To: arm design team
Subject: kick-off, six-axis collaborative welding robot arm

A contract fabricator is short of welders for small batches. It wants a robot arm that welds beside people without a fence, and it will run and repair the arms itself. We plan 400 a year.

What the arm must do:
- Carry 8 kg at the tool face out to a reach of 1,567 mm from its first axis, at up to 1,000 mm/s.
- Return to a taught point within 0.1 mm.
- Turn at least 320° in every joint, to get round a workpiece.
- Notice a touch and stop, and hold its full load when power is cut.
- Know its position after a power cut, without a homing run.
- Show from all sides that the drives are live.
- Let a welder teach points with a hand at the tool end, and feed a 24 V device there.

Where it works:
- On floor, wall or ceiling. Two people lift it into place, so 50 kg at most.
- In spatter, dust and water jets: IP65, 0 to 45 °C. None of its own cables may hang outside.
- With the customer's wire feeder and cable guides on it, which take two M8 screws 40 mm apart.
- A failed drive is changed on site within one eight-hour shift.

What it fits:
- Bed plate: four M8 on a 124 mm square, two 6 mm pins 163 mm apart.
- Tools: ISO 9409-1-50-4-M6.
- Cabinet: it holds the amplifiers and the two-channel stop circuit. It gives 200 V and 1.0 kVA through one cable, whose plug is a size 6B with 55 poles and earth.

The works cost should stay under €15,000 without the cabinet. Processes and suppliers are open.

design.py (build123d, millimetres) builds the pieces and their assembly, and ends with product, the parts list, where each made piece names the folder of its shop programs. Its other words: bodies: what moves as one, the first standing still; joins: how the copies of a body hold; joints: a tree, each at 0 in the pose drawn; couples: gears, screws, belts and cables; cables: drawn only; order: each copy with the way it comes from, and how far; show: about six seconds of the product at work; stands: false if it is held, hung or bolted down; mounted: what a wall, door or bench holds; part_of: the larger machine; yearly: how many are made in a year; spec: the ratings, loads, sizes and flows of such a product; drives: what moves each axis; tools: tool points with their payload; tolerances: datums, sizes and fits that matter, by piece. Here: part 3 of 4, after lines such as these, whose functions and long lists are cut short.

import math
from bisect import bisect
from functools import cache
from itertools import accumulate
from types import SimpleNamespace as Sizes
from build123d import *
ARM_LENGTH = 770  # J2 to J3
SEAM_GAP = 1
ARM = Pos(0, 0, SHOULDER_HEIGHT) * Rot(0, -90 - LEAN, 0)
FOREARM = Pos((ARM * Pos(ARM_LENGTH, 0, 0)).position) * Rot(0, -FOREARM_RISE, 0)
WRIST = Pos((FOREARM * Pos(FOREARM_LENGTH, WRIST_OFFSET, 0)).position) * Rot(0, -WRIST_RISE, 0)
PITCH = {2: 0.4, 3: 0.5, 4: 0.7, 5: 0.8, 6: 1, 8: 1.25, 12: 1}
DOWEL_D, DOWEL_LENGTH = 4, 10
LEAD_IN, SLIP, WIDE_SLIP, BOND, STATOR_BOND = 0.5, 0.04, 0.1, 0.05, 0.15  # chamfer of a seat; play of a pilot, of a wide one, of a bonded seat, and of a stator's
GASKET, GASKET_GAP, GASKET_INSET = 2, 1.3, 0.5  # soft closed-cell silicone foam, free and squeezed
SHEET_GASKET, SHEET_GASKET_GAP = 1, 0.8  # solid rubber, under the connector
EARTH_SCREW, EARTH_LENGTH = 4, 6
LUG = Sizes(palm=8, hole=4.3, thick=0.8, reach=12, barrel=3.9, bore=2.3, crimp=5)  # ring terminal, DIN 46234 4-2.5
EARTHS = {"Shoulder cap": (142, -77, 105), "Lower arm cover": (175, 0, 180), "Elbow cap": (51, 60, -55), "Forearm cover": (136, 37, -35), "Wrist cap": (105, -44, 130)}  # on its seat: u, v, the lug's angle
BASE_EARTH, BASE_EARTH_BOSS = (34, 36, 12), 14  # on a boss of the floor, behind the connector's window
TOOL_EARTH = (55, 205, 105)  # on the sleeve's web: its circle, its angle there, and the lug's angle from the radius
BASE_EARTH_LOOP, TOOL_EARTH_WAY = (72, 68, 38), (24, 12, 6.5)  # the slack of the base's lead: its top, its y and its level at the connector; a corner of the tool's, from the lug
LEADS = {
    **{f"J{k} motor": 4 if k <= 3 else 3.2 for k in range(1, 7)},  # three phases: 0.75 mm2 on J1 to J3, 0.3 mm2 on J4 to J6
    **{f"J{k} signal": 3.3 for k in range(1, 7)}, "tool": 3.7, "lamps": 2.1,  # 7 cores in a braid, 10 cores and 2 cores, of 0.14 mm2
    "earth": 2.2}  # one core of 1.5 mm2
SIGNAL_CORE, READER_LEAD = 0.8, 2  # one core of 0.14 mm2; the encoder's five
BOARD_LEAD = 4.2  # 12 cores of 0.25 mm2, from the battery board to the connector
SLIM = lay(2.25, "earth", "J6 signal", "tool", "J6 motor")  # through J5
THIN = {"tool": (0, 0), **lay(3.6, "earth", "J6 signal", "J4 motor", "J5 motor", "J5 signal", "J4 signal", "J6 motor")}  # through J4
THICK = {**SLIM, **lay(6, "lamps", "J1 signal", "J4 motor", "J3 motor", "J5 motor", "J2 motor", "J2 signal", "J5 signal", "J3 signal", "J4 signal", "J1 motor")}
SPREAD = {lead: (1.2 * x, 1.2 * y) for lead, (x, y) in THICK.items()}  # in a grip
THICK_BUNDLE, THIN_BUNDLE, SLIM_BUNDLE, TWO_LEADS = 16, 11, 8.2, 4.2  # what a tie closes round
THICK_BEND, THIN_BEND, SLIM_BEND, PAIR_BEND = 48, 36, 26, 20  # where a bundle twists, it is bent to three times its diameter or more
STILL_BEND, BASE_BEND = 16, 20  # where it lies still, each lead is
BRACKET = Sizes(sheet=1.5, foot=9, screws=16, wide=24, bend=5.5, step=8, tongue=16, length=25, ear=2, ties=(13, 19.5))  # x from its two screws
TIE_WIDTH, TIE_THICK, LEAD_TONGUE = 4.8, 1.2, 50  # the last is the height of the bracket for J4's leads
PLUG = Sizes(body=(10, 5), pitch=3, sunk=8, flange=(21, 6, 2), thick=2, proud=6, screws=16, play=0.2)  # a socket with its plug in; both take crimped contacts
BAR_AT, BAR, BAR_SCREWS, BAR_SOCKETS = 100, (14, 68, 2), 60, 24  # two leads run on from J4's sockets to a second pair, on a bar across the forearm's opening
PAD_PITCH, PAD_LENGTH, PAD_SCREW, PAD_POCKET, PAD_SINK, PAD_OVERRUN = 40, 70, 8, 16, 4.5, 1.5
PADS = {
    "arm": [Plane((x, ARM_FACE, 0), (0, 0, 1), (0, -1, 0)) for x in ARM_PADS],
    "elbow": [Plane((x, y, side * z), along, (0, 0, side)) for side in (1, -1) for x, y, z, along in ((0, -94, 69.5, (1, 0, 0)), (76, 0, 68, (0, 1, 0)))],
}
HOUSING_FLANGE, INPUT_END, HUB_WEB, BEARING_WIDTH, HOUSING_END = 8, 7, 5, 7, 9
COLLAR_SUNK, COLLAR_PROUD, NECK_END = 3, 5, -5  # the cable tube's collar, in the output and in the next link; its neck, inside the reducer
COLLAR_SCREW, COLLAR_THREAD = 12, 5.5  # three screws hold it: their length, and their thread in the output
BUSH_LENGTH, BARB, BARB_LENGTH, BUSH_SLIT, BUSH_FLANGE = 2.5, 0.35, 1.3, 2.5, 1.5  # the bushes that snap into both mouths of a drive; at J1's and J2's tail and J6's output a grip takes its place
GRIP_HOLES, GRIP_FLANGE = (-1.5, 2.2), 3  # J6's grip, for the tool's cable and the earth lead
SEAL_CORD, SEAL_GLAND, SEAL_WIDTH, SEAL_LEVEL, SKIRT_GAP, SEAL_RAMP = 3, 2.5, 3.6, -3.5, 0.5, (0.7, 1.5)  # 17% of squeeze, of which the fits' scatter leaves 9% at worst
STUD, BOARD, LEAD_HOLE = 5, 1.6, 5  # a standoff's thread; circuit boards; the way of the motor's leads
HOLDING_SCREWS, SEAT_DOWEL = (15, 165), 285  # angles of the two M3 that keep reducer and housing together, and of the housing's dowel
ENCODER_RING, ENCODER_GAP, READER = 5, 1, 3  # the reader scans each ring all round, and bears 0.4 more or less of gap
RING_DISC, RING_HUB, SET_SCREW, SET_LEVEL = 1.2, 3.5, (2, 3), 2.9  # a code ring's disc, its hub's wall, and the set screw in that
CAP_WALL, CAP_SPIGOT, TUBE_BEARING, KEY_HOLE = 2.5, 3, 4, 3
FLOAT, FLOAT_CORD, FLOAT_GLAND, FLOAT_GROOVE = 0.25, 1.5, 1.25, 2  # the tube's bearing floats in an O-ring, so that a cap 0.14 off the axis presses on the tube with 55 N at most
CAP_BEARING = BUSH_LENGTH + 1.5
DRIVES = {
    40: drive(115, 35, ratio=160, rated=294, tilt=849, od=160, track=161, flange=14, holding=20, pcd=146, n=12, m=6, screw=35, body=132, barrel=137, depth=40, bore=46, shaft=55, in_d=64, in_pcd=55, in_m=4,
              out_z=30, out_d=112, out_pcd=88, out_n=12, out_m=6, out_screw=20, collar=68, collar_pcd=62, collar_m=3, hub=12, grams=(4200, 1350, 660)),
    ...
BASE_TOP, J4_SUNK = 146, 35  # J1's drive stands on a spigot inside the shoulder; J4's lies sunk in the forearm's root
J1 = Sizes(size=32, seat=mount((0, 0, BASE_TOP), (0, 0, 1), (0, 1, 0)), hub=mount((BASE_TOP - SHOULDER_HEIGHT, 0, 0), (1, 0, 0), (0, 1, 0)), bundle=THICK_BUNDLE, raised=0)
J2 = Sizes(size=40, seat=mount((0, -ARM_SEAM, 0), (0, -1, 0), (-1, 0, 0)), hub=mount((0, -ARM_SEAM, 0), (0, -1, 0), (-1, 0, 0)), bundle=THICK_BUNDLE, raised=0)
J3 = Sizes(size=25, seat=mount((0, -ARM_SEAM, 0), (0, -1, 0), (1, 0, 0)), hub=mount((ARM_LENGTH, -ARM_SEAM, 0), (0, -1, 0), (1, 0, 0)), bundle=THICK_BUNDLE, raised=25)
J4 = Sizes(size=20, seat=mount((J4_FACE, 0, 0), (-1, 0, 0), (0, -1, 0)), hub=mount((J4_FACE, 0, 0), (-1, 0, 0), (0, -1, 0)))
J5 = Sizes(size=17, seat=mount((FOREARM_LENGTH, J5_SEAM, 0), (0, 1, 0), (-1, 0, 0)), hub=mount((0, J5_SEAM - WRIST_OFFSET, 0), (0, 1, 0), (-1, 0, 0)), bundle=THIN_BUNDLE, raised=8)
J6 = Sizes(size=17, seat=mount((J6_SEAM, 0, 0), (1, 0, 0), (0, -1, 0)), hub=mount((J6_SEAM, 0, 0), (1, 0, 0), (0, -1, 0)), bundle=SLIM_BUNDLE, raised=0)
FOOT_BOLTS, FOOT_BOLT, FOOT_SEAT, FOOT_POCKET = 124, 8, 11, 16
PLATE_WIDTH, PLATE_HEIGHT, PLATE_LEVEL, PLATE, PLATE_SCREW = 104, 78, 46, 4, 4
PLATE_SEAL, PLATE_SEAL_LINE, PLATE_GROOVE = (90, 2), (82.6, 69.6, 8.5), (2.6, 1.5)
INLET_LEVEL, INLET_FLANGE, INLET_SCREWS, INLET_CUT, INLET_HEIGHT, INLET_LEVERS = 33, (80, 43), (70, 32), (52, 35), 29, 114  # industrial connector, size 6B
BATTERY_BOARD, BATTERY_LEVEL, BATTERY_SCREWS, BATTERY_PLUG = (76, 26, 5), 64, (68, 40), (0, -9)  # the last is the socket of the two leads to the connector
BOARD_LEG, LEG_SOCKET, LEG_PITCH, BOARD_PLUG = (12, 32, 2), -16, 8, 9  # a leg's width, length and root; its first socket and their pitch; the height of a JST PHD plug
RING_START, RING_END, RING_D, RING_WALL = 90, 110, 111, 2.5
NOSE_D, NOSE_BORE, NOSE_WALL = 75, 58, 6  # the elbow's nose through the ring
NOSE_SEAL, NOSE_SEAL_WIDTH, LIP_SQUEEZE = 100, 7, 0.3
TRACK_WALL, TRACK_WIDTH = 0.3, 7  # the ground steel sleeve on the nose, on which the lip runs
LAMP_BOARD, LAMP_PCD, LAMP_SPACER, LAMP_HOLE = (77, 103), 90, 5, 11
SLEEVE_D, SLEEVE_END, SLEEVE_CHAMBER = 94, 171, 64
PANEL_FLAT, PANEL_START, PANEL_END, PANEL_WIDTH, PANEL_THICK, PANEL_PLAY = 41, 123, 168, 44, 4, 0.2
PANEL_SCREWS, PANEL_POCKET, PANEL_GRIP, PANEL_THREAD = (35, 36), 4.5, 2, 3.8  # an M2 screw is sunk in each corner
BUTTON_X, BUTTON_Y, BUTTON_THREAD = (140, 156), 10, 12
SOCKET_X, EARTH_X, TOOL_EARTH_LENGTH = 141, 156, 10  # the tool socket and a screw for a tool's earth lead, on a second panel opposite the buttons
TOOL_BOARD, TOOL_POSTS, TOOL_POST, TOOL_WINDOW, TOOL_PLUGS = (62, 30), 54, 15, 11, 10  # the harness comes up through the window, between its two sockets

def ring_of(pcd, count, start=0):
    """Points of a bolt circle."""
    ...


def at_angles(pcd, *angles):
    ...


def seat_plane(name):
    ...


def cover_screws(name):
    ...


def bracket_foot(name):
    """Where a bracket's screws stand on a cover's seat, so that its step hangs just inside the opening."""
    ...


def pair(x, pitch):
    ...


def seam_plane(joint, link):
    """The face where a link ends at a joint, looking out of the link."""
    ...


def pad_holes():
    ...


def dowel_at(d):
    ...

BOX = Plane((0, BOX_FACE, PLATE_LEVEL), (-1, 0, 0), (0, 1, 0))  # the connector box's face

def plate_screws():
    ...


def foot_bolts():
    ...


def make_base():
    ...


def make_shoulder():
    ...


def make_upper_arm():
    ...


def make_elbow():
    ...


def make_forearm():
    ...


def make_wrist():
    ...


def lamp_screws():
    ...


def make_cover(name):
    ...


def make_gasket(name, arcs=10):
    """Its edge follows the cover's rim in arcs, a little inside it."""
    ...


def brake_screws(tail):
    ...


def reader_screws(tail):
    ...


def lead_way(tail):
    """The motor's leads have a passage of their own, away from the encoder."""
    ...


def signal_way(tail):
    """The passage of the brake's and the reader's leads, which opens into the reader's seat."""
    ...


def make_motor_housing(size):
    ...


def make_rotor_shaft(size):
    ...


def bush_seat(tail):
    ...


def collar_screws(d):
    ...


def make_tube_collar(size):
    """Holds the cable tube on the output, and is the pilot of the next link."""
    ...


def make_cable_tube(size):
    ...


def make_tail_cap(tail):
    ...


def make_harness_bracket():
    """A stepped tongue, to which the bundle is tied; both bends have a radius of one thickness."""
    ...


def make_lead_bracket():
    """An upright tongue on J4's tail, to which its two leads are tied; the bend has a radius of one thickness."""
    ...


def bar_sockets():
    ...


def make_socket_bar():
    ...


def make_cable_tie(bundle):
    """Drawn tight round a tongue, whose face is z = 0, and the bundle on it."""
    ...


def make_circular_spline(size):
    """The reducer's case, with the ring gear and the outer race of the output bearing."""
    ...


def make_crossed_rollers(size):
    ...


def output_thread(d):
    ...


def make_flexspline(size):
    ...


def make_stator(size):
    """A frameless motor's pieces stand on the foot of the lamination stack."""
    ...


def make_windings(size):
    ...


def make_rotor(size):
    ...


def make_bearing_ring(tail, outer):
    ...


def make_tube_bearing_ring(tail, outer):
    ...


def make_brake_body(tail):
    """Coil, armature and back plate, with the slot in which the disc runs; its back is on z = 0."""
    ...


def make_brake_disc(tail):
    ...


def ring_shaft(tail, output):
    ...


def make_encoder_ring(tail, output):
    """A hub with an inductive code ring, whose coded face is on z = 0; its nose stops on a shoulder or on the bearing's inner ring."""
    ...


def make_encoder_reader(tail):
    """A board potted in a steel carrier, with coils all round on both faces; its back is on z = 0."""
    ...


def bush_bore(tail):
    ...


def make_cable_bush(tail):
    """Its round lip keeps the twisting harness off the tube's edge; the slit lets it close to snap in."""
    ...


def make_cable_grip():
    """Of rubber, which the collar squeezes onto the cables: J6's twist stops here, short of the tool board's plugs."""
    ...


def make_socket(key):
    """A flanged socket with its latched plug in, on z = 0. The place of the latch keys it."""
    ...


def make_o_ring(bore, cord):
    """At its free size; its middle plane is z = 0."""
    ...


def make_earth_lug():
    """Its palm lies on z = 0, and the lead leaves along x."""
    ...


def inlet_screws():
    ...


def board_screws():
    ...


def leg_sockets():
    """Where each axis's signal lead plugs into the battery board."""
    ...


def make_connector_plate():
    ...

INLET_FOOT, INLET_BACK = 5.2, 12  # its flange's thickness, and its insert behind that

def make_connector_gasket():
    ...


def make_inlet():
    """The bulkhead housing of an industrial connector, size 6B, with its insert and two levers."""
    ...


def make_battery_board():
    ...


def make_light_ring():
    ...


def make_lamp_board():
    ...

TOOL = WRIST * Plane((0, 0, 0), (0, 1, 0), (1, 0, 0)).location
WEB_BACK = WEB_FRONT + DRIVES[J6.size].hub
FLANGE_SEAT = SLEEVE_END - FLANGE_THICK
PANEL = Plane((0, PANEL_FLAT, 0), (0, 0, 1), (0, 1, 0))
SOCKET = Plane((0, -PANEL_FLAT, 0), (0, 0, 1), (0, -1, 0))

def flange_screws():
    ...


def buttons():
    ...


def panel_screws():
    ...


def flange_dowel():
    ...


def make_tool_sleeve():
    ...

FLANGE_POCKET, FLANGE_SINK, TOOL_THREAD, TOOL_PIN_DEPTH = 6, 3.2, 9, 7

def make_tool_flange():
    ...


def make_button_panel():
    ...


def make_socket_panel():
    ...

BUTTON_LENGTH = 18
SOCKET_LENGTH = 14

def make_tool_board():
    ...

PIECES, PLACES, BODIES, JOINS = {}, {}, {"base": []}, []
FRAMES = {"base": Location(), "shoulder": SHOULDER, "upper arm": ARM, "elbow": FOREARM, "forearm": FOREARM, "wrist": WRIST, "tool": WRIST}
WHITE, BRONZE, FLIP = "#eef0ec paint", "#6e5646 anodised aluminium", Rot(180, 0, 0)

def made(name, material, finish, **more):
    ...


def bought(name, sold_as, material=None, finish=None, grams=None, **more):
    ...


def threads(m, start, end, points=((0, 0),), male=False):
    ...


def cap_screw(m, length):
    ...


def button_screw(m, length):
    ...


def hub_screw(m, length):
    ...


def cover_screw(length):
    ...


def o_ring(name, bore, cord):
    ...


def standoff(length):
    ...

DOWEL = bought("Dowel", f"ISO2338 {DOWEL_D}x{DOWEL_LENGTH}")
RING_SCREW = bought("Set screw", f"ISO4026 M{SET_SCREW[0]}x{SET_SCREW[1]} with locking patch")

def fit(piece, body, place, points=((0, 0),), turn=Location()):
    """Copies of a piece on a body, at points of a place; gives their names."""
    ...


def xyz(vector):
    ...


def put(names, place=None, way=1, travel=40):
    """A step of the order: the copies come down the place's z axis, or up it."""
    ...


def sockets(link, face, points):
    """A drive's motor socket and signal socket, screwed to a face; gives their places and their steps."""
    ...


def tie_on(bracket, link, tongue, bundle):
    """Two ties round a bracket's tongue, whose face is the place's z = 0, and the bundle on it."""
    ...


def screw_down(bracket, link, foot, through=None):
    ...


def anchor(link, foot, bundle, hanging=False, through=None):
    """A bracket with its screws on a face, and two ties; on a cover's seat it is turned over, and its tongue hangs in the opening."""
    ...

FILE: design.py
def lead_anchor(link, foot):
    bracket = fit(made("Lead bracket", "stainless steel 304", "stainless steel"), link, foot)
    tongue = Plane((BRACKET.bend + BRACKET.sheet, 0, LEAD_TONGUE - BRACKET.length), (0, 0, 1), (-1, 0, 0))
    return [*screw_down(bracket, link, foot), tie_on(bracket, link, foot * tongue.location, TWO_LEADS)]


def on_seat(name, link, *point):
    """A place on the casting's face under a cover."""
    return FRAMES[link] * seat_plane(name).offset(-GASKET_GAP).location * Pos(*point)


def seat_anchor(name, link, bundle):
    return anchor(link, on_seat(name, link, bracket_foot(name), 0), bundle, hanging=True)


def cartridge(name, joint, holder, turned_link):
    """A drive, built and tested aside and screwed into the link that holds it. Its grip and ties wait for the harness, as joint.late."""
    size, d = joint.size, DRIVES[joint.size]
    m, t, rotor = d.motor, d.tail, f"{name} rotor"
    joint.place = at = FRAMES[holder] * joint.seat.location
    joint.output = out_at = FRAMES[turned_link] * joint.hub.location
    level = lambda z: at * Pos(0, 0, z)
    gear = f"strain wave reducer size {size}, {d.ratio} to 1, {d.rated} N m, hollow, flange {d.od}, with crossed roller output bearing for {d.tilt} N m of tilt"
    motor = f"frameless AC servo motor {m.od} x {m.stack}, {m.torque} N m, {m.rpm} rpm, {round(m.torque * m.rpm * math.pi / 30, -1):.0f} W, 200 V, {m.torque / m.kt:.1f} A"
    brake = f"thin spring-applied brake {t.torque} N m, 24 V, {t.brake} x {t.thick}"
    encoder = f"dual inductive absolute encoder kit {t.ring}, 19 bit, multi-turn, 5 V"
    bearing = f"BEARING {t.bearing}" if t.d <= 25 else f"ball bearing {t.bearing}-2RS, {t.d} x {t.race} x {BEARING_WIDTH}"
    tube_bearing = f"thin ball bearing {t.tube_bearing}-ZZ, {t.tube} x {t.tube_race} x {TUBE_BEARING}"
    case, out, wave = d.grams

    spline = fit(bought(f"Circular spline {size}", gear, "alloy steel", "grey steel", case), holder, at)
    rollers = fit(bought(f"Crossed rollers {size}", gear, "bearing steel", "bright steel"), holder, at)
    output = fit(bought(f"Output ring {size}", gear, "bearing steel", "bright steel", round(0.9 * out),
                        threads=threads(d.out_m, d.out_z, d.out_z - output_thread(d), ring_of(d.out_pcd, d.out_n))
                        + threads(d.collar_m, d.out_z - COLLAR_SUNK, d.out_z - COLLAR_SUNK - COLLAR_THREAD, collar_screws(d))), turned_link, out_at)
    joint.flexspline = fit(bought(f"Flexspline {size}", gear, "alloy steel", "blackened steel", round(0.1 * out)), turned_link, out_at)
    joint.wave = fit(bought(f"Wave generator {size}", gear, "alloy steel", "bright steel", wave, threads=threads(d.in_m, d.input, d.input + 6, ring_of(d.in_pcd, 6))), rotor, at)
    shaft = fit(made(f"Rotor shaft {20 if size == 17 else size}", "steel C45", "blackened steel"), rotor, level(DRIVES[20].depth - d.depth if size == 17 else 0))
    shaft_screws = fit(cap_screw(d.in_m, 10), rotor, level(d.input - HUB_WEB), ring_of(d.in_pcd, 6), FLIP)
    joint.magnets = fit(bought(f"Motor rotor {m.od}", motor, "steel ring with neodymium magnets", "nickel", m.grams[2]), rotor, level(d.stack_foot))
    inner = fit(bought(f"Bearing {t.bearing} inner ring", bearing, "bearing steel", "bright steel"), rotor, level(d.floor - BEARING_WIDTH))
    outer = fit(bought(f"Bearing {t.bearing} outer ring", bearing, "bearing steel", "bright steel"), holder, level(d.floor - BEARING_WIDTH))
    housing = fit(made(f"Motor housing {size}", "aluminium 6061-T6", "aluminium"), holder, at)
    housing_dowel = fit(DOWEL, holder, level(-HOUSING_FLANGE - DOWEL_LENGTH / 2), at_angles(d.pcd, SEAT_DOWEL))
    holding_screws = fit(cap_screw(3, d.holding), holder, level(d.flange), at_angles(d.pcd, *HOLDING_SCREWS))
    joint.stator = fit(bought(f"Motor stator {m.od}", motor, "laminated silicon steel", "steel", m.grams[0]), holder, level(d.stack_foot))
    windings = fit(bought(f"Motor windings {m.od}", motor, "copper, potted", "copper", m.grams[1]), holder, level(d.stack_foot))
    brake_body = fit(bought(f"Brake body {t.brake}", brake, "mild steel S235", "zinc steel", round(0.88 * t.grams)), holder, level(d.brake_back))
    disc = fit(bought(f"Brake disc {t.brake}", brake, "steel hub with linings", "black linings", round(0.12 * t.grams)), rotor, level(d.brake_back))

    def code_ring(which, body, place):
        """A code ring and its set screw, whose tip bears on shaft or tube."""
        is_output = which == "Output"
        radius = ring_shaft(t, is_output) / 2
        thread = {"male": False, "d": SET_SCREW[0], "pitch": PITCH[SET_SCREW[0]], "from": [radius + RING_HUB, 0, SET_LEVEL], "to": [radius, 0, SET_LEVEL]}
        screw_at = place * Pos(radius + SET_SCREW[1], 0, SET_LEVEL) * Rot(0, 90, 0)
        return (fit(bought(f"{which} encoder ring {t.ring}", encoder, "stainless steel 430", "steel with a green code disc", threads=[thread]), body, place),
                put(fit(RING_SCREW, body, screw_at), screw_at))

    motor_ring, lock_motor_ring = code_ring("Motor", rotor, level(d.reader + READER + ENCODER_GAP))
    output_ring, start_set_screw = code_ring("Output", turned_link, level(d.reader - ENCODER_GAP) * FLIP)
    cap = fit(made(f"Tail cap {t.d}", "aluminium 6061-T6", "aluminium"), holder, level(d.back))
    cushion = fit(o_ring(f"Bearing O-ring {t.tube_race}", t.tube_race, FLOAT_CORD), holder, level(d.back + CAP_BEARING + TUBE_BEARING / 2))
    tube_inner = fit(bought(f"Bearing {t.tube_bearing} inner ring", tube_bearing, "bearing steel", "bright steel"), turned_link, level(d.back + CAP_BEARING))
    tube_outer = fit(bought(f"Bearing {t.tube_bearing} outer ring", tube_bearing, "bearing steel", "bright steel"), holder, level(d.back + CAP_BEARING))
    reader = fit(bought(f"Encoder reader {t.ring}", encoder, "glass-epoxy board in a steel carrier", "green", round(t.brake / 4), threads=threads(2, 0, READER, reader_screws(t))), holder, level(d.reader))
    reader_bolts = fit(cap_screw(2, 16), holder, level(d.back), reader_screws(t), FLIP)
    cap_bolts = fit(cap_screw(t.m, t.screw), holder, level(d.back + t.sunk), brake_screws(t), FLIP)
    collar = fit(made(f"Tube collar {size}", "aluminium 6061-T6", "aluminium"), turned_link, out_at)
    collar_bolts = fit(cap_screw(d.collar_m, COLLAR_SCREW), turned_link, mouth := out_at * Pos(0, 0, d.out_z + COLLAR_PROUD), collar_screws(d))
    tube = fit(made(f"Cable tube {size}", "stainless steel 304", "stainless steel"), turned_link, out_at)
    joint.back = level(d.back) * FLIP
    open_bush = bought(f"Cable bush {bush_bore(t)}", f"open snap bush, nylon, hole {bush_seat(t)}, bore {bush_bore(t)}", "PA6", "black plastic")
    grip = lambda piece, cables: bought(piece, f"split rubber grommet, hole {bush_seat(t)}, for {cables} cables", "rubber NBR", "black rubber")
    gripped = joint is J1 or joint is J2
    bush = fit(grip("Cable grip", 2) if joint is J6 else open_bush, turned_link, mouth)
    tail_bush = fit(grip("Tail grip", len(THICK) - 2) if gripped else open_bush, holder, joint.back * Rot(0, 0, 180 * (joint is J2)))
    for a, b, how in ((joint.magnets, shaft, "glue"), (inner, shaft, "press"), (joint.stator, housing, "glue"), (tube, collar, "glue"),
                      (bush, collar, "snap"), (tail_bush, cap, "snap"), (housing_dowel, housing, "press")):
        JOINS.append([*a, *b, how])  # the glue is retaining compound; the tube's has set before its collar goes on

    joint.sockets, plugs = sockets(holder, joint.back, [(x, -y) for x, y in (lead_way(t), signal_way(t))])
    snap_in, snap_in_tail, foot = put(bush, at), put(tail_bush, at, -1), joint.back * Pos(t.bracket, 0)
    # The output ring's set screw is only started. Its key stays in it, through the cap's key hole, and keeps the ring from turning until the tube is home.
    steps = [put(spline + rollers + output + joint.flexspline + joint.wave), put(shaft, at, -1), put(shaft_screws, at, -1, 80), put(joint.magnets, at, -1, 90), put(inner + outer, at, -1, 60),
             {"group": f"{name} motor", "steps": [put(housing), put(housing_dowel, at), put(joint.stator + windings, at, 1, 100)]}, put([f"@{name} motor"], at, -1, 130), put(holding_screws, at),
             put(brake_body + disc, at, -1), put(motor_ring, at, -1), lock_motor_ring,
             {"group": f"{name} cap", "steps": [put(cap), put(cushion, at, 1, 60), put(tube_inner + tube_outer, at, 1, 60),
                                                {"group": f"{name} code ring", "steps": [put(output_ring), start_set_screw]}, put([f"@{name} code ring"], at, 1, 60),
                                                put(reader, at, 1, 60), put(reader_bolts, at, -1), *[snap_in_tail] * (not gripped)]},
             put([f"@{name} cap"], at, -1), put(cap_bolts, at, -1, 60),
             {"group": f"{name} tube", "steps": [put(collar), put(tube, at, -1), *[snap_in] * (joint is not J6)]}, put([f"@{name} tube"], at, 1, 180), put(collar_bolts, at), *plugs]
    in_link = [put([f"@{name} drive"], at, 1, 200), put(fit(cap_screw(d.m, d.screw), holder, level(d.flange), ring_of(d.pcd, d.n)), at, 1, 60)]
    if joint is J4:  # its tail lies deep in the forearm: two leads are plugged in and tied on the bench, and run on to the bar under the cover
        return [{"group": f"{name} drive", "steps": steps + lead_anchor(holder, foot)}, *in_link]

    JOINS.append([*housing, f"{holder.capitalize()}-1", "glue"])  # the screws hold it; this is liquid gasket under the flange, which lies outside the seam's seal
    posts = [put(fit(standoff(joint.raised), holder, foot, pair(0, BRACKET.screws)), foot)] if joint.raised else []
    *bracket, ties = anchor(holder, foot * Pos(0, 0, joint.raised), joint.bundle, through=on_seat("Elbow cap", holder, 0, 0) if joint is J3 else None)
    if joint is J1:  # its tail faces the base's floor: the harness is drawn through it, gripped and tied on the bench
        return [{"group": f"{name} drive", "steps": [*steps, snap_in_tail, *bracket, ties]}, *in_link]
    joint.late = [*[snap_in_tail] * gripped, *[snap_in] * (joint is J6), ties]
    return [{"group": f"{name} drive", "steps": steps}, *in_link, *posts, *bracket]


def hub_dowel(link, piece, joint):
    """The dowel that clocks a link on its reducer is pressed into the hub's floor on the bench."""
    d, at = DRIVES[joint.size], FRAMES[link] * joint.hub.location
    dowel = fit(DOWEL, link, at * Pos(0, 0, d.out_z - DOWEL_LENGTH / 2), dowel_at(d))
    JOINS.append([*dowel, *piece, "press"])
    return put(dowel, at, -1)


def prepared(link, piece, *joints, more=()):
    """A link, with a dowel in each of its hubs and a greased O-ring laid into each of its skirts."""
    steps = [put(piece), *[hub_dowel(link, piece, joint) for joint in joints], *more]
    for joint in joints:
        at = FRAMES[link] * joint.hub.location * Pos(0, 0, SEAL_LEVEL)
        steps.append(put(fit(o_ring(f"Seam seal {joint.size}", DRIVES[joint.size].od, SEAL_CORD), link, at), at, -1))
    return {"group": link, "steps": steps}


def hub_screws(joint, link):
    d = DRIVES[joint.size]
    return put(fit(hub_screw(d.out_m, d.out_screw), link, joint.output * Pos(0, 0, d.out_z + d.hub), ring_of(d.out_pcd, d.out_n)), joint.place)


def earth_point(name, link):
    u, v, angle = EARTHS[name]
    return on_seat(name, link, u, v) * Rot(0, 0, angle)


def earth(link, at):
    lug = bought("Earth lug", f"ring terminal 1.5 to 2.5 mm2, M{EARTH_SCREW}, DIN 46234", "copper, tinned", "tin", 0.6)
    return [put(fit(lug, link, at), at), put(fit(button_screw(EARTH_SCREW, EARTH_LENGTH), link, at * Pos(0, 0, LUG.thick)), at)]


def close(name, link):
    """The link's earth, then gasket, cover and screws."""
    at = FRAMES[link] * seat_plane(name).location
    steps = earth(link, earth_point(name, link)) if name in EARTHS else []
    steps += [put(fit(made(f"{name} gasket", "foam", "#d9d8d0 foam"), link, at * Pos(0, 0, -(GASKET + GASKET_GAP) / 2)), at, 1, 70), put(fit(made(name, "PC-ABS V0", WHITE), link, at), at, 1, 70)]
    return [*steps, put([copy for u, v, length in cover_screws(name) for copy in fit(cover_screw(length), link, at, [(u, v, -GASKET_GAP)])], at, 1, 60)]


def plug_pads(link, planes):
    piece = bought("Pad screw", f"ISO7380 M{PAD_SCREW}x10 with locking patch", finish="blackened steel")
    return [put(fit(piece, link, at := FRAMES[link] * plane.offset(-PAD_SINK).location, pad_holes()), at) for plane in planes]


def casting(name):
    return fit(made(name, "aluminium A356", WHITE), name.lower(), FRAMES[name.lower()])  # in the T6 temper


def board_on_spacers(name, colour, link, at, points, screw):
    return [put(fit(bought("Board spacer", f"spacer sleeve 6 x 3.2 x {LAMP_SPACER}, nylon", "PA6", "white plastic"), link, at, points), at),
            put(fit(made(name, "FR4", colour), link, at * Pos(0, 0, LAMP_SPACER)), at),
            put(fit(button_screw(3, screw), link, at * Pos(0, 0, LAMP_SPACER + BOARD), points), at)]


def panel(name, at):
    return [put(fit(made(name, "aluminium 6061-T6", BRONZE), "tool", at), at), put(fit(cap_screw(2, 5), "tool", at * Pos(0, 0, PANEL_GRIP), panel_screws()), at)]


PLATE_AT = BOX.location
INLET_AT = PLATE_AT * Pos(0, INLET_LEVEL - PLATE_LEVEL, PLATE + SHEET_GASKET_GAP)
BASE_EARTH_AT = Pos(*BASE_EARTH) * Rot(0, 0, 135)
BATTERY_AT = PLATE_AT * Pos(0, BATTERY_LEVEL - PLATE_LEVEL, 0) * Rot(0, 180, 0)
RING_AT = FOREARM * seam_plane(J4, "elbow").location
TOOL_BOARD_AT = TOOL * Pos(0, 0, WEB_BACK + TOOL_POST)
PANEL_AT, SOCKET_AT = TOOL * PANEL.location, TOOL * SOCKET.location
TOOL_EARTH_AT = TOOL * Rot(0, 0, TOOL_EARTH[1]) * Pos(TOOL_EARTH[0] / 2, 0, WEB_BACK) * Rot(0, 0, TOOL_EARTH[2])
TRACK_AT = RING_AT * Pos(0, 0, RING_END - RING_START + LEAD_IN)
BAR_PLACE = on_seat("Forearm cover", "forearm", BAR_AT, 0) * Rot(0, 0, 90)
BAR_PLUGS, BAR_STEPS = sockets("forearm", BAR_PLACE * Pos(0, 0, BRACKET.sheet), bar_sockets())

ORDER = [
    put(casting("Base")),
    put(fit(bought("Foot bolt", f"foot bolt M{FOOT_BOLT} x 25 with hardened captive washer, ISO 10644, class 12.9, with locking patch, drawn down to the mounting face", "alloy steel", "zinc steel", hosted=True,
                   threads=threads(FOOT_BOLT, 0, -FOOT_SEAT, male=True)), "base", Pos(0, 0, FOOT_SEAT), foot_bolts()), Pos(0, 0, 1)),
    *earth("base", BASE_EARTH_AT),
    *cartridge("J1", J1, "base", "shoulder"),
    put(fit(bought("Plate seal", f"O-ring of {PLATE_SEAL[1]} cord and {PLATE_SEAL[0]} bore", "rubber NBR", "black rubber"), "base", PLATE_AT * Pos(0, 0, -PLATE_GROOVE[1] / 2)), PLATE_AT),
    {"group": "connector plate", "steps": [put(fit(made("Connector plate", "mild steel S235", "zinc steel"), "base", PLATE_AT)),
                                           *board_on_spacers("Battery board", "green", "base", BATTERY_AT, board_screws(), 10)]},
    put(["@connector plate"], PLATE_AT),
    put(fit(cap_screw(PLATE_SCREW, 10), "base", PLATE_AT * Pos(0, 0, PLATE), plate_screws()), PLATE_AT),
    put(fit(bought("Connector gasket", "flange gasket for a connector of size 6B", "rubber NBR", "black rubber"), "base", INLET_AT * Pos(0, 0, -(SHEET_GASKET + SHEET_GASKET_GAP) / 2)), PLATE_AT),
    put(fit(bought("Cable connector", "industrial bulkhead connector size 6B, 55 poles and earth, 250 V, 10 A, IP65", "die-cast aluminium", "grey paint", 230), "base", INLET_AT), PLATE_AT),
    put(fit(cap_screw(4, 10), "base", PLATE_AT * Pos(0, 0, PLATE + SHEET_GASKET_GAP + INLET_FOOT), inlet_screws()), PLATE_AT),
    prepared("shoulder", casting("Shoulder"), J1), put(["@shoulder"], J1.place, 1, 100), hub_screws(J1, "shoulder"),
    *cartridge("J2", J2, "shoulder", "upper arm"),
    prepared("upper arm", casting("Upper arm"), J2, J3), put(["@upper arm"], J2.place, 1, 100), hub_screws(J2, "upper arm"),
    {"group": "forearm", "steps": [
        put(casting("Forearm")),
        *cartridge("J4", J4, "forearm", "elbow"),
        put(fit(bought("Nose seal", f"radial lip seal {NOSE_D} x {NOSE_SEAL} x {NOSE_SEAL_WIDTH}", "rubber NBR", "black rubber"), "forearm",
                J4.place * Pos(0, 0, J4_SUNK - SEAM_GAP - HOUSING_FLANGE - LEAD_IN - NOSE_SEAL_WIDTH)), J4.place),
        *cartridge("J5", J5, "forearm", "wrist"),
        {"group": "elbow", "steps": [put(elbow := casting("Elbow")), hub_dowel("elbow", elbow, J4),
                                     *board_on_spacers("Lamp board", "white", "elbow", RING_AT, lamp_screws(), 12),
                                     put(fit(made("Light ring", "PC", "#a89ea6 plastic"), "elbow", RING_AT), RING_AT),  # milky, so that the lamps shine through
                                     put(fit(bought("Seal track", f"thin-wall shaft sleeve {NOSE_D} x {TRACK_WIDTH}, hard and ground, for a lip seal", "stainless steel", "bright steel"), "elbow", TRACK_AT), RING_AT),
                                     *plug_pads("elbow", PADS["elbow"])]},
        put(["@elbow"], J4.place, 1, 60), hub_screws(J4, "elbow"),
        *cartridge("J3", J3, "elbow", "upper arm")]},
    put(["@forearm"], J3.place, -1, 80), hub_screws(J3, "upper arm"),
    prepared("wrist", casting("Wrist"), J5), put(["@wrist"], J5.place, 1, 60), hub_screws(J5, "wrist"),
    *cartridge("J6", J6, "wrist", "tool"),
    prepared("tool", fit(made("Tool sleeve", "aluminium 6061-T6", BRONZE), "tool", TOOL), J6,
             more=[put(flange_pin := fit(DOWEL, "tool", TOOL * Pos(0, 0, FLANGE_SEAT - DOWEL_LENGTH / 2), flange_dowel()), TOOL)]),
    put(["@tool"], TOOL, 1, 60), hub_screws(J6, "tool"),
    # The harness is in; now it is gripped and tied, with the joints at mid travel.
    *J2.late, *J3.late, *J5.late, *J6.late,
    *seat_anchor("Lower arm cover", "upper arm", THICK_BUNDLE), *seat_anchor("Upper arm cover", "upper arm", THICK_BUNDLE), *seat_anchor("Forearm cover", "forearm", THIN_BUNDLE),
    {"group": "socket bar", "steps": [put(fit(made("Socket bar", "stainless steel 304", "stainless steel"), "forearm", BAR_PLACE)), *BAR_STEPS]}, put(["@socket bar"], BAR_PLACE),
    put(fit(button_screw(3, 6), "forearm", BAR_PLACE * Pos(0, 0, BRACKET.sheet), ring_of(BAR_SCREWS, 2)), BAR_PLACE),
    *earth("tool", TOOL_EARTH_AT),
    put(fit(standoff(TOOL_POST), "tool", TOOL * Pos(0, 0, WEB_BACK), ring_of(TOOL_POSTS, 2)), TOOL),
    put(fit(made("Tool board", "FR4", "green"), "tool", TOOL_BOARD_AT), TOOL),
    put(fit(button_screw(3, 6), "tool", TOOL_BOARD_AT * Pos(0, 0, BOARD), ring_of(TOOL_POSTS, 2)), TOOL),
    *panel("Button panel", PANEL_AT), *panel("Socket panel", SOCKET_AT),
    put(fit(bought("Teach button", "sealed push button M12, momentary, 24 V, IP67", "plastic and brass", "black plastic", 7, threads=threads(BUTTON_THREAD, 0, -12, male=True)),
            "tool", PANEL_AT * Pos(0, 0, PANEL_THICK), buttons()), PANEL_AT),
    put(fit(bought("Tool socket", "M12 panel socket, 8 poles, 30 V, 2 A, with screw cap", "plastic and brass", "black plastic", 16, threads=threads(BUTTON_THREAD, 0, -10, male=True)),
            "tool", SOCKET_AT, [(SOCKET_X, 0, PANEL_THICK)]), SOCKET_AT),
    put(fit(bought("Tool earth screw", f"ISO4762 M{EARTH_SCREW}x{TOOL_EARTH_LENGTH} with locking patch", finish="blackened steel"), "tool", SOCKET_AT, [(EARTH_X, 0, PANEL_THICK)]), SOCKET_AT),
    put(fit(made("Tool flange", "aluminium 7075-T6", BRONZE), "tool", TOOL), TOOL),
    put(fit(cap_screw(3, 10), "tool", TOOL * Pos(0, 0, SLEEVE_END - FLANGE_SINK), flange_screws()), TOOL),
    *close("Shoulder cap", "shoulder"), *close("Lower arm cover", "upper arm"), *close("Upper arm cover", "upper arm"),
    *close("Elbow cap", "elbow"), *close("Forearm cover", "forearm"), *close("Wrist cap", "wrist"),
    *plug_pads("upper arm", PADS["arm"]),
]
JOINS += [["Nose seal-1", "Forearm-1", "press"], ["Seal track-1", "Elbow-1", "press"], [*flange_pin, "Tool sleeve-1", "press"],
          ["Light ring-1", "Elbow-1", "glue"],  # with silicone, at its rim and round the nose
          ["Button panel-1", "Tool sleeve-1", "glue"], ["Socket panel-1", "Tool sleeve-1", "glue"], ["Tool flange-1", "Tool sleeve-1", "glue"]]  # buttons and screws hold these; this is liquid gasket


# ---------------------------------------------------------------- the harness's way, all
# Its leads end in crimped contacts only, which lie one behind the other on a draw wire, no thicker than their lead. So they are drawn in from J1, link by link, through the
# bushes, which stay in; plug housings and lugs go on afterwards, under the covers, and come off again for a change.
# It is held on both sides of every joint, with 0.2 to 0.4 m between. A joint's whole travel takes up 1.2 mm of that at most, and 5 mm are left slack.
# It is drawn untwisted, without the grease in each tube and the rubber wrap under the ties
def spot(place, *point):
    return (place * Pos(*point)).position


def run_height(bundle):
    """The middle of a bundle that lies on a bracket's tongue."""
    return BRACKET.step + BRACKET.sheet + bundle / 2


def on_tail(joint, x, y=0, beyond=0):
    """Behind a drive's tail, where the harness turns to the side and passes its ties."""
    return spot(joint.back, x, y, joint.raised + run_height(joint.bundle) + beyond)


def on_tongue(joint, x):
    """The same, from its bracket's screws."""
    return on_tail(joint, DRIVES[joint.size].tail.bracket + x)


def under_seat(name, link, bundle, x, y=0):
    """Under a cover's seat, along its bracket."""
    return on_seat(name, link, bracket_foot(name) + x, y, BRACKET.sheet - run_height(bundle)).position


def on_axis(name, joint):
    """Where the line along a bracket of the upper arm meets a joint's axis."""
    start, ahead = [under_seat(name, "upper arm", THICK_BUNDLE, x) for x in (0, 1)]
    across = Plane(joint.output).x_dir
    return start + (ahead - start) * ((joint.output.position - start).dot(across) / (ahead - start).dot(across))


def swerve(start, end, way):
    """The two corners and the radius of an S, which leaves start and reaches end along one way."""
    run = (end - start).dot(way)
    square = (end - start).length ** 2
    return start + way * (square / 4 / run), end - way * (square / 4 / run), square / 4 / math.sqrt(square - run ** 2)


def rounded(corners):
    """The stations (link, point, way) of a line through corners (link, point, radius); each keeps what else its corner says."""
    ways = [(b[1] - a[1]).normalized() for a, b in zip(corners, corners[1:])]
    stations = []
    for (link, point, radius, *more), before, after in zip(corners, [ways[0], *ways], [*ways, ways[-1]]):
        half = math.radians(before.get_angle(after)) / 2
        reach = radius * math.tan(half)
        arc = [(point - before * reach, before), (point + after * reach, after)]
        if half > 0.45:
            arc.insert(1, (point + (after - before).normalized() * radius * (1 / math.cos(half) - 1), (before + after).normalized()))
        for at, way in arc:
            if not stations or (at - stations[-1][1]).length > 0.3:
                stations.append((link, at, way, *more))
    return stations


def corner(link, point, radius=0, leads=THICK, name=""):
    """A corner of the harness's middle line, with the lay of its leads; leads leave near a named one."""
    return link, Vector(point), radius, leads, name


def s_bend(link, start, end, way, lays=(THICK, THICK)):
    *points, radius = swerve(start, end, way)
    return [corner(link, point, radius, leads) for point, leads in zip(points, lays)]


def still_bend(name, joint, link):
    """From a drive's ties, round a close bend, and through the grip into its tube."""
    in_tube = lambda depth: spot(joint.back, 0, 0, -depth)
    return [corner(link, on_tongue(joint, TIE_EDGE), name=name), corner(link, on_tail(joint, 0), STILL_BEND, SPREAD),
            corner(link, in_tube(BUSH_LENGTH + BARB_LENGTH), 0, SPREAD), corner(link, in_tube(LAY_CHANGE))]


TIE_EDGE, LAY_CHANGE = BRACKET.ties[0] - TIE_WIDTH / 2, 25  # where the ties begin on a bracket; how far into a tube the leads have closed up
SHOULDER_RUN, ARM_RUN, ARM_BEND, FOREARM_RUN = 168, -222, 130, 330  # where the harness leaves J1's axis; its line along the upper arm, and where it reaches that; where it leaves J4's axis
INLET_Y, LOOP_LEVEL = spot(INLET_AT, 0, 0, -INLET_BACK).Y, 23
BASE_LOOP = [(-15, 72), (-48, 37), (-60, 0), (-43, -43), (0, -60), (43, -43), (58, 12)]  # slack, so that the plate comes away for a change of the cell, and J1 lifts out
# The signal leads start at the battery board and join the loop's first run, so that they share its slack; those of the far leg cross behind the connector's insert.
NEAR_RUN, FAR_RUN, FAR_RUN_END, LEG_MERGE = 72, 58, -24, 8  # the y at which each leg's leads turn; the x at which the crossing ends; their straight before they lie in the harness
BOARD_LOOP, BOARD_PINS = 64, ((-6, 2, 27), (6, 14, 27))  # the y of the loops from board to connector; for each its x at the plug, and its x and level at the insert
in_arm = lambda name, x: under_seat(name, "upper arm", THICK_BUNDLE, x)
in_forearm = lambda x: under_seat("Forearm cover", "forearm", THIN_BUNDLE, x)

TRUNK = rounded([
    corner("base", (BASE_LOOP[0][0], INLET_Y, LOOP_LEVEL + 3)), corner("base", (*BASE_LOOP[0], LOOP_LEVEL + 3), BASE_BEND),
    corner("base", (*BASE_LOOP[1], LOOP_LEVEL), BASE_BEND, name="signals"), *[corner("base", (*point, LOOP_LEVEL), BASE_BEND) for point in BASE_LOOP[2:]],
    corner("base", (35, 66, LOOP_LEVEL - 3), BASE_BEND), corner("base", on_tail(J1, 66), BASE_BEND), *still_bend("J1", J1, "base"),
    *s_bend("shoulder", Vector(0, 0, SHOULDER_RUN), on_tongue(J2, BRACKET.ties[1] + TIE_WIDTH / 2), Vector(0, 0, 1)), *still_bend("J2", J2, "shoulder"),
    corner("upper arm", on_axis("Lower arm cover", J2), THICK_BEND), corner("upper arm", in_arm("Lower arm cover", TIE_EDGE + 2), name="upper arm"),
    corner("upper arm", in_arm("Lower arm cover", -14), THICK_BEND), corner("upper arm", spot(ARM, ARM_BEND, ARM_RUN, 0), THICK_BEND),
    corner("upper arm", spot(ARM, ARM_LENGTH - ARM_BEND, ARM_RUN, 0), THICK_BEND), corner("upper arm", in_arm("Upper arm cover", -14), THICK_BEND),
    corner("upper arm", on_axis("Upper arm cover", J3), THICK_BEND),
    corner("elbow", on_tail(J3, 0), THICK_BEND), corner("elbow", on_tongue(J3, BRACKET.ties[1]), name="J3"),
    *s_bend("elbow", on_tongue(J3, BRACKET.length), spot(J4.output, 0, 0, DRIVES[J4.size].out_z + COLLAR_PROUD + BUSH_FLANGE), Plane(FOREARM).x_dir, (THICK, THIN)),
    corner("forearm", spot(FOREARM, FOREARM_RUN, 0, 0), THIN_BEND, THIN), corner("forearm", in_forearm(-14), THIN_BEND, THIN), corner("forearm", in_forearm(BRACKET.length), 0, THIN, "J4"),
    corner("forearm", in_forearm(88), THIN_BEND, THIN), corner("forearm", on_tongue(J5, 41), THIN_BEND, THIN), corner("forearm", on_tongue(J5, BRACKET.ties[0]), 0, THIN, "J5"),
    corner("forearm", on_tail(J5, 0), SLIM_BEND, THIN), corner("forearm", spot(J5.back, 0, 0, -LAY_CHANGE), 0, SLIM),
    *s_bend("wrist", spot(J5.output, 0, 0, DRIVES[J5.size].out_z + 2), on_tongue(J6, BRACKET.length), Plane(WRIST).y_dir, (SLIM, SLIM)), corner("wrist", on_tongue(J6, TIE_EDGE), 0, SLIM, "J6")])


def carried(across, ways):
    """A line across the harness, carried without twist from each of its ways to the next."""
    return list(accumulate(zip(ways, ways[1:]), lambda line, turn: line - (turn[0] + turn[1]) * (line.dot(turn[1]) / (1 + turn[0].dot(turn[1]))), initial=across))


def station_of(name):
    return next(k for k, station in enumerate(TRUNK) if station[4] == name)


WAYS = [station[2] for station in TRUNK]
ACROSS = carried(carried(Plane(J1.place).z_dir, WAYS[station_of("J1")::-1])[-1], WAYS)  # the lay's x points into the bend behind J1's tail


def bent(d, corners):
    """The stations of one cable through corners (link, point), each rounded to a little over three diameters, or to the radius that it gives."""
    return rounded([(link, point, *(radius or [3.3 * d])) for link, point, *radius in corners])


def strand(lead, leaves, at, *corners):
    """A lead in its place of the lay, from the connector to a named corner. It leaves the harness abreast of a point, and goes on through corners of its own."""
    *stations, (link, last, way) = [(link, point + across * leads[lead][0] + across.cross(way) * leads[lead][1], way)
                                    for (link, point, way, leads, _), across in zip(TRUNK[:station_of(leaves)], ACROSS)]
    return stations + bent(LEADS[lead], [(link, last), (link, last + way * (at - last).dot(way)), *corners])


def cable(d, colour, stations):
    return {"d": d, "finish": f"{colour} rubber", "through": [[link, [round(v, 2) for v in point], xyz(way)] for link, point, way in stations]}


def wire(d, colour, corners):
    return cable(d, colour, bent(d, corners))


def on_board_plug(x, y):
    return spot(BATTERY_AT, x, y, LAMP_SPACER + BOARD + BOARD_PLUG)


def from_board(name, stations):
    """A signal lead, with its first stretch led to its socket on the battery board."""
    plug = on_board_plug(*leg_sockets()[name])
    (_, joins, way), *rest = stations[station_of("signals"):]
    turns = [Vector(x, FAR_RUN, plug.Z) for x in (plug.X, FAR_RUN_END)] if plug.X > 0 else [Vector(plug.X, NEAR_RUN, plug.Z)]
    return bent(LEADS[f"{name} signal"], [("base", point) for point in (plug, *turns, joins - way * LEG_MERGE, joins)]) + rest


def feed(name, joint, link, which):
    """A lead from the base to one of a drive's two sockets, which it reaches after its ties."""
    lead, socket = f"{name} {('motor', 'signal')[which]}", (BAR_PLUGS if joint is J4 else joint.sockets)[which]
    bend = PLUG.proud + 4.4 * LEADS[lead]
    plug = [(link, spot(socket, 0, 0, level)) for level in (bend, PLUG.proud)]
    if joint is J4:
        stations = strand(lead, name, on_seat("Forearm cover", link, BAR_AT - 28, 0).position, (link, spot(socket, 0, 28, bend)), *plug)
    elif joint is J3:
        stations = strand(lead, name, on_tail(joint, 70), (link, spot(socket, 70, 0, bend + 10)), *plug)
    else:
        stations = strand(lead, name, on_tongue(joint, 1), *plug)
    return cable(LEADS[lead], ("orange", "green")[which], from_board(name, stations) if which else stations)


def j4_lead(which):
    """From a plug on J4's tail: along the upright bracket, through the forearm's ties beside the harness, and to the back of a socket on the bar."""
    d, side, socket = LEADS[("J4 motor", "J4 signal")[which]], 1 - 2 * which, BAR_PLUGS[which]
    on_bracket = lambda z: spot(J4.back, DRIVES[J4.size].tail.bracket + BRACKET.bend + BRACKET.sheet - d / 2, -side * d / 2, z)
    beside = lambda x: under_seat("Forearm cover", "forearm", d, x, side * (THIN_BUNDLE / 2 + 0.2))
    plug, below = spot(J4.sockets[which], 0, 0, PLUG.proud), -PLUG.sunk - 4 * d
    *s, radius = swerve(plug, on_bracket(LEAD_TONGUE - BRACKET.length + TIE_EDGE), Plane(J4.back).z_dir)
    corners = [(plug,), *[(point, radius) for point in s], (on_bracket(LEAD_TONGUE + 10), THIN_BEND), (beside(-24), THIN_BEND), (beside(BRACKET.length + 6),),
               *[(spot(socket, 0, *point),) for point in ((20, below), (0, below), (0, -PLUG.sunk))]]
    return wire(d, ("orange", "green")[which], [("forearm", *entry) for entry in corners])


def drive_leads(joint, link):
    """From windings, brake and reader to the backs of the drive's sockets; in the cap's slots they spread to the contacts."""
    d = DRIVES[joint.size]
    t, core, way = d.tail, d.motor.core, Plane(joint.back).z_dir
    wires = [(core, colour, lead_way(t), [(*point, d.floor + 1.5), (*point, d.brake_back), (x * PLUG.pitch, 0, d.back + PLUG.sunk)])
             for colour, point, x in zip(("red", "white", "black"), ring_of(1.2 * core, 3, 90), (0, -1, 1))]
    wires += [(SIGNAL_CORE, "yellow", signal_way(t), [(0.6 * x, -1.2, d.brake_back), (x * PLUG.pitch, 0, d.back + PLUG.sunk)]) for x in (-1, 1)]
    wires += [(READER_LEAD, "green", signal_way(t), [(0, 0.95, z) for z in (d.reader + READER / 2, d.back + PLUG.sunk)])]
    return [cable(size, colour, [(link, spot(joint.place * Pos(*middle), *point), way) for point in points]) for size, colour, middle, points in wires]


def to_tool(lead, x, side, *corners):
    """On from J6's ties: a loop of slack in the wrist, J6's tube, and one of the grip's holes."""
    wide = 2 * PAIR_BEND + 3
    loop = [on_tail(J6, x - wide, 12 * side), on_tail(J6, x - wide, 6 * side, wide), on_tail(J6, x, 0, wide)]
    return strand(lead, "J6", on_tongue(J6, 3), *[("wrist", point, PAIR_BEND) for point in loop], *corners)


def over_grip(x, rise):
    return ("tool", spot(J6.output, x, 0, DRIVES[J6.size].out_z + COLLAR_PROUD + rise))


def harness():
    cables = [j4_lead(0), j4_lead(1)]
    for name, (joint, _, _, link, *_) in AXES.items():
        cables += [feed(name, joint, link, 0), feed(name, joint, link, 1), *drive_leads(joint, link)]
    lamp_plug = [("elbow", spot(RING_AT, LAMP_PCD / 2, 0, z)) for z in (-22, LAMP_SPACER - 6)]
    cables.append(cable(LEADS["lamps"], "grey", strand("lamps", "J3", on_tail(J3, 63), ("elbow", on_tail(J3, 63, 18, -6)), *lamp_plug)))
    cables.append(cable(LEADS["tool"], "grey", to_tool("tool", GRIP_HOLES[0], 1, over_grip(GRIP_HOLES[0], GRIP_FLANGE))))
    on_board = lambda *point: ("tool", spot(TOOL_BOARD_AT, *point))
    for side in (1, -1):  # past the grip its cores lie flat, and rise through the board's window to two plugs
        cables.append(wire(SIGNAL_CORE, "grey", [over_grip(GRIP_HOLES[0] - side * SIGNAL_CORE, GRIP_FLANGE), over_grip(GRIP_HOLES[0] - side * SIGNAL_CORE, 7), on_board(2 * side, 0, -3),
                                                 on_board(2 * side, 0, BOARD + 2.2), on_board(side * TOOL_PLUGS, 0, BOARD + 2.2)]))
    for x, y in [(x, y + lug) for x, y in buttons() for lug in (-2, 2)]:
        start = PANEL_AT * Pos(x, y, PANEL_THICK - BUTTON_LENGTH)
        pole = lambda ahead: on_board(y / 3, TOOL_BOARD[1] / 2 + ahead, BOARD + 2)
        cables.append(wire(1, "black", [("tool", start.position), ("tool", spot(start, 0, 0, -3)), pole(3), pole(-1)]))
    start = SOCKET_AT * Pos(SOCKET_X, 0, PANEL_THICK - SOCKET_LENGTH)
    cables.append(wire(2, "black", [("tool", start.position), ("tool", spot(start, 0, 0, -4)), on_board(0, -TOOL_BOARD[1] / 2 - 4, BOARD + 2), on_board(0, 1 - TOOL_BOARD[1] / 2, BOARD + 2)]))
    for start, x, level in BOARD_PINS:
        plug, pin = on_board_plug(BATTERY_PLUG[0] + start, BATTERY_PLUG[1]), Vector(x, INLET_Y, level)
        cables.append(wire(BOARD_LEAD, "blue", [("base", point) for point in (plug, Vector(plug.X, BOARD_LOOP, plug.Z), Vector(pin.X, BOARD_LOOP, pin.Z), pin)]))
    return cables + earth_leads()


def earth_leads():
    """One unbroken conductor runs from the connector to the tool sleeve; at a link's ties a tap is crimped onto it. The base has a lead of its own."""
    d, (top, back, level) = LEADS["earth"], BASE_EARTH_LOOP
    to_lug = lambda link, at: [(link, spot(at, LUG.reach + ahead, 0, LUG.barrel / 2 + 0.1)) for ahead in (9, 0)]
    x, y, _ = to_lug("base", BASE_EARTH_AT)[0][1]
    leads = [bent(d, [("base", Vector(x, *point)) for point in ((INLET_Y, level), (back, level), (back, top), (y, top))] + to_lug("base", BASE_EARTH_AT)),
             to_tool("earth", GRIP_HOLES[1], -1, over_grip(GRIP_HOLES[1], 11.5), ("tool", spot(TOOL_EARTH_AT, *TOOL_EARTH_WAY)), *to_lug("tool", TOOL_EARTH_AT))]
    for name, link, leaves, tap in (
            ("Shoulder cap", "shoulder", "J2", on_tongue(J2, 6)), ("Lower arm cover", "upper arm", "upper arm", in_arm("Lower arm cover", BRACKET.length + 1)),
            ("Elbow cap", "elbow", "J3", on_tongue(J3, 7)), ("Forearm cover", "forearm", "J5", on_tongue(J5, BRACKET.length)), ("Wrist cap", "wrist", "J6", on_tongue(J6, 6))):
        leads.append(bent(d, [strand("earth", leaves, tap)[-1][:2], *to_lug(link, earth_point(name, link))]))
    return [cable(d, "#a8c030", lead) for lead in leads]


if __name__ == "__main__":
    assembly = Compound(children=[
        PLACES["Base"][0] * make_base(),  # Base-1
        PLACES["Connector plate"][0] * make_connector_plate(),  # Connector plate-1
        PLACES["Battery board"][0] * make_battery_board(),  # Battery board-1
        PLACES["Shoulder"][0] * make_shoulder(),  # Shoulder-1
        PLACES["Upper arm"][0] * make_upper_arm(),  # Upper arm-1
        PLACES["Forearm"][0] * make_forearm(),  # Forearm-1
        PLACES["Elbow"][0] * make_elbow(),  # Elbow-1
        PLACES["Lamp board"][0] * make_lamp_board(),  # Lamp board-1
        PLACES["Light ring"][0] * make_light_ring(),  # Light ring-1
        PLACES["Wrist"][0] * make_wrist(),  # Wrist-1
        PLACES["Tool sleeve"][0] * make_tool_sleeve(),  # Tool sleeve-1
        PLACES["Tool board"][0] * make_tool_board(),  # Tool board-1
        PLACES["Button panel"][0] * make_button_panel(),  # Button panel-1
        PLACES["Socket panel"][0] * make_socket_panel(),  # Socket panel-1
        PLACES["Tool flange"][0] * make_tool_flange(),  # Tool flange-1
        PLACES["Shoulder cap gasket"][0] * make_gasket("Shoulder cap"),  # Shoulder cap gasket-1
        PLACES["Shoulder cap"][0] * make_cover("Shoulder cap"),  # Shoulder cap-1
        PLACES["Lower arm cover gasket"][0] * make_gasket("Lower arm cover"),  # Lower arm cover gasket-1
        PLACES["Lower arm cover"][0] * make_cover("Lower arm cover"),  # Lower arm cover-1
        PLACES["Upper arm cover gasket"][0] * make_gasket("Upper arm cover"),  # Upper arm cover gasket-1
        PLACES["Upper arm cover"][0] * make_cover("Upper arm cover"),  # Upper arm cover-1
        PLACES["Elbow cap gasket"][0] * make_gasket("Elbow cap"),  # Elbow cap gasket-1
        PLACES["Elbow cap"][0] * make_cover("Elbow cap"),  # Elbow cap-1
        PLACES["Forearm cover gasket"][0] * make_gasket("Forearm cover"),  # Forearm cover gasket-1
        PLACES["Forearm cover"][0] * make_cover("Forearm cover"),  # Forearm cover-1
        PLACES["Wrist cap gasket"][0] * make_gasket("Wrist cap"),  # Wrist cap gasket-1
        PLACES["Wrist cap"][0] * make_cover("Wrist cap"),  # Wrist cap-1
        *[at * make_cable_tube(17) for at in PLACES["Cable tube 17"]],  # Cable tube 17
        PLACES["Cable tube 20"][0] * make_cable_tube(20),  # Cable tube 20-1
        PLACES["Cable tube 25"][0] * make_cable_tube(25),  # Cable tube 25-1
        PLACES["Cable tube 32"][0] * make_cable_tube(32),  # Cable tube 32-1
        PLACES["Cable tube 40"][0] * make_cable_tube(40),  # Cable tube 40-1
        *[at * make_motor_housing(17) for at in PLACES["Motor housing 17"]],  # Motor housing 17
        PLACES["Motor housing 20"][0] * make_motor_housing(20),  # Motor housing 20-1
        PLACES["Motor housing 25"][0] * make_motor_housing(25),  # Motor housing 25-1
        PLACES["Motor housing 32"][0] * make_motor_housing(32),  # Motor housing 32-1
        PLACES["Motor housing 40"][0] * make_motor_housing(40),  # Motor housing 40-1
        *[at * make_rotor_shaft(20) for at in PLACES["Rotor shaft 20"]],  # Rotor shaft 20
        PLACES["Rotor shaft 25"][0] * make_rotor_shaft(25),  # Rotor shaft 25-1
        PLACES["Rotor shaft 32"][0] * make_rotor_shaft(32),  # Rotor shaft 32-1
        PLACES["Rotor shaft 40"][0] * make_rotor_shaft(40),  # Rotor shaft 40-1
        *[at * make_tube_collar(17) for at in PLACES["Tube collar 17"]],  # Tube collar 17
        PLACES["Tube collar 20"][0] * make_tube_collar(20),  # Tube collar 20-1
        PLACES["Tube collar 25"][0] * make_tube_collar(25),  # Tube collar 25-1
        PLACES["Tube collar 32"][0] * make_tube_collar(32),  # Tube collar 32-1
        PLACES["Tube collar 40"][0] * make_tube_collar(40),  # Tube collar 40-1
        *[at * make_tail_cap(20) for at in PLACES["Tail cap 20"]],  # Tail cap 20
        PLACES["Tail cap 25"][0] * make_tail_cap(25),  # Tail cap 25-1
        *[at * make_tail_cap(35) for at in PLACES["Tail cap 35"]],  # Tail cap 35
        *[at * make_harness_bracket() for at in PLACES["Harness bracket"]],  # Harness bracket
        PLACES["Lead bracket"][0] * make_lead_bracket(),  # Lead bracket-1
        PLACES["Socket bar"][0] * make_socket_bar(),  # Socket bar-1
        *[at * make_tube_bearing_ring(20, outer=False) for at in PLACES["Bearing 6702 inner ring"]],  # Bearing 6702 inner ring
        *[at * make_tube_bearing_ring(20, outer=True) for at in PLACES["Bearing 6702 outer ring"]],  # Bearing 6702 outer ring
        PLACES["Bearing 6704 inner ring"][0] * make_tube_bearing_ring(25, outer=False),  # Bearing 6704 inner ring-1
        PLACES["Bearing 6704 outer ring"][0] * make_tube_bearing_ring(25, outer=True),  # Bearing 6704 outer ring-1
        *[at * make_tube_bearing_ring(35, outer=False) for at in PLACES["Bearing 6705 inner ring"]],  # Bearing 6705 inner ring
        *[at * make_tube_bearing_ring(35, outer=True) for at in PLACES["Bearing 6705 outer ring"]],  # Bearing 6705 outer ring
        *[at * make_bearing_ring(20, outer=False) for at in PLACES["Bearing 6804 inner ring"]],  # Bearing 6804 inner ring
        *[at * make_bearing_ring(20, outer=True) for at in PLACES["Bearing 6804 outer ring"]],  # Bearing 6804 outer ring
        PLACES["Bearing 6805 inner ring"][0] * make_bearing_ring(25, outer=False),  # Bearing 6805 inner ring-1
        PLACES["Bearing 6805 outer ring"][0] * make_bearing_ring(25, outer=True),  # Bearing 6805 outer ring-1
        *[at * make_bearing_ring(35, outer=False) for at in PLACES["Bearing 6807 inner ring"]],  # Bearing 6807 inner ring
        *[at * make_bearing_ring(35, outer=True) for at in PLACES["Bearing 6807 outer ring"]],  # Bearing 6807 outer ring
        *[at * make_o_ring(21, FLOAT_CORD) for at in PLACES["Bearing O-ring 21"]],  # Bearing O-ring 21
        PLACES["Bearing O-ring 27"][0] * make_o_ring(27, FLOAT_CORD),  # Bearing O-ring 27-1
        *[at * make_o_ring(32, FLOAT_CORD) for at in PLACES["Bearing O-ring 32"]],  # Bearing O-ring 32
        *[at * make_brake_body(20) for at in PLACES["Brake body 56"]],  # Brake body 56
        PLACES["Brake body 72"][0] * make_brake_body(25),  # Brake body 72-1
        *[at * make_brake_body(35) for at in PLACES["Brake body 92"]],  # Brake body 92
        *[at * make_brake_disc(20) for at in PLACES["Brake disc 56"]],  # Brake disc 56
        PLACES["Brake disc 72"][0] * make_brake_disc(25),  # Brake disc 72-1
        *[at * make_brake_disc(35) for at in PLACES["Brake disc 92"]],  # Brake disc 92
        *[at * make_cable_bush(20) for at in PLACES["Cable bush 12"]],  # Cable bush 12
        *[at * make_cable_bush(25) for at in PLACES["Cable bush 17"]],  # Cable bush 17
        *[at * make_cable_bush(35) for at in PLACES["Cable bush 22"]],  # Cable bush 22
        PLACES["Cable connector"][0] * make_inlet(),  # Cable connector-1
        PLACES["Cable grip"][0] * make_cable_grip(),  # Cable grip-1
        *[at * make_cable_tie(TWO_LEADS) for at in PLACES["Cable tie 4"]],  # Cable tie 4
        *[at * make_cable_tie(SLIM_BUNDLE) for at in PLACES["Cable tie 8"]],  # Cable tie 8
        *[at * make_cable_tie(THIN_BUNDLE) for at in PLACES["Cable tie 11"]],  # Cable tie 11
        *[at * make_cable_tie(THICK_BUNDLE) for at in PLACES["Cable tie 16"]],  # Cable tie 16
        *[at * make_circular_spline(17) for at in PLACES["Circular spline 17"]],  # Circular spline 17
        PLACES["Circular spline 20"][0] * make_circular_spline(20),  # Circular spline 20-1
        PLACES["Circular spline 25"][0] * make_circular_spline(25),  # Circular spline 25-1
        PLACES["Circular spline 32"][0] * make_circular_spline(32),  # Circular spline 32-1
        PLACES["Circular spline 40"][0] * make_circular_spline(40),  # Circular spline 40-1
        PLACES["Connector gasket"][0] * make_connector_gasket(),  # Connector gasket-1
        *[at * make_crossed_rollers(17) for at in PLACES["Crossed rollers 17"]],  # Crossed rollers 17
        PLACES["Crossed rollers 20"][0] * make_crossed_rollers(20),  # Crossed rollers 20-1
        PLACES["Crossed rollers 25"][0] * make_crossed_rollers(25),  # Crossed rollers 25-1
        PLACES["Crossed rollers 32"][0] * make_crossed_rollers(32),  # Crossed rollers 32-1
        PLACES["Crossed rollers 40"][0] * make_crossed_rollers(40),  # Crossed rollers 40-1
        *[at * make_earth_lug() for at in PLACES["Earth lug"]],  # Earth lug
        *[at * make_encoder_reader(20) for at in PLACES["Encoder reader 32"]],  # Encoder reader 32
        PLACES["Encoder reader 40"][0] * make_encoder_reader(25),  # Encoder reader 40-1
        *[at * make_encoder_reader(35) for at in PLACES["Encoder reader 50"]],  # Encoder reader 50
        *[at * make_flexspline(17) for at in PLACES["Flexspline 17"]],  # Flexspline 17
        PLACES["Flexspline 20"][0] * make_flexspline(20),  # Flexspline 20-1
        PLACES["Flexspline 25"][0] * make_flexspline(25),  # Flexspline 25-1
        PLACES["Flexspline 32"][0] * make_flexspline(32),  # Flexspline 32-1
        PLACES["Flexspline 40"][0] * make_flexspline(40),  # Flexspline 40-1
        *[at * make_encoder_ring(20, output=False) for at in PLACES["Motor encoder ring 32"]],  # Motor encoder ring 32
        PLACES["Motor encoder ring 40"][0] * make_encoder_ring(25, output=False),  # Motor encoder ring 40-1
        *[at * make_encoder_ring(35, output=False) for at in PLACES["Motor encoder ring 50"]],  # Motor encoder ring 50
        *[at * make_rotor(60) for at in PLACES["Motor rotor 60"]],  # Motor rotor 60
        PLACES["Motor rotor 85"][0] * make_rotor(85),  # Motor rotor 85-1
        PLACES["Motor rotor 100"][0] * make_rotor(100),  # Motor rotor 100-1
        PLACES["Motor rotor 115"][0] * make_rotor(115),  # Motor rotor 115-1
        *[at * make_socket(0) for at in PLACES["Motor socket"]],  # Motor socket
        *[at * make_stator(60) for at in PLACES["Motor stator 60"]],  # Motor stator 60
        PLACES["Motor stator 85"][0] * make_stator(85),  # Motor stator 85-1
        PLACES["Motor stator 100"][0] * make_stator(100),  # Motor stator 100-1
        PLACES["Motor stator 115"][0] * make_stator(115),  # Motor stator 115-1
        *[at * make_windings(60) for at in PLACES["Motor windings 60"]],  # Motor windings 60
        PLACES["Motor windings 85"][0] * make_windings(85),  # Motor windings 85-1
        PLACES["Motor windings 100"][0] * make_windings(100),  # Motor windings 100-1
        PLACES["Motor windings 115"][0] * make_windings(115),  # Motor windings 115-1
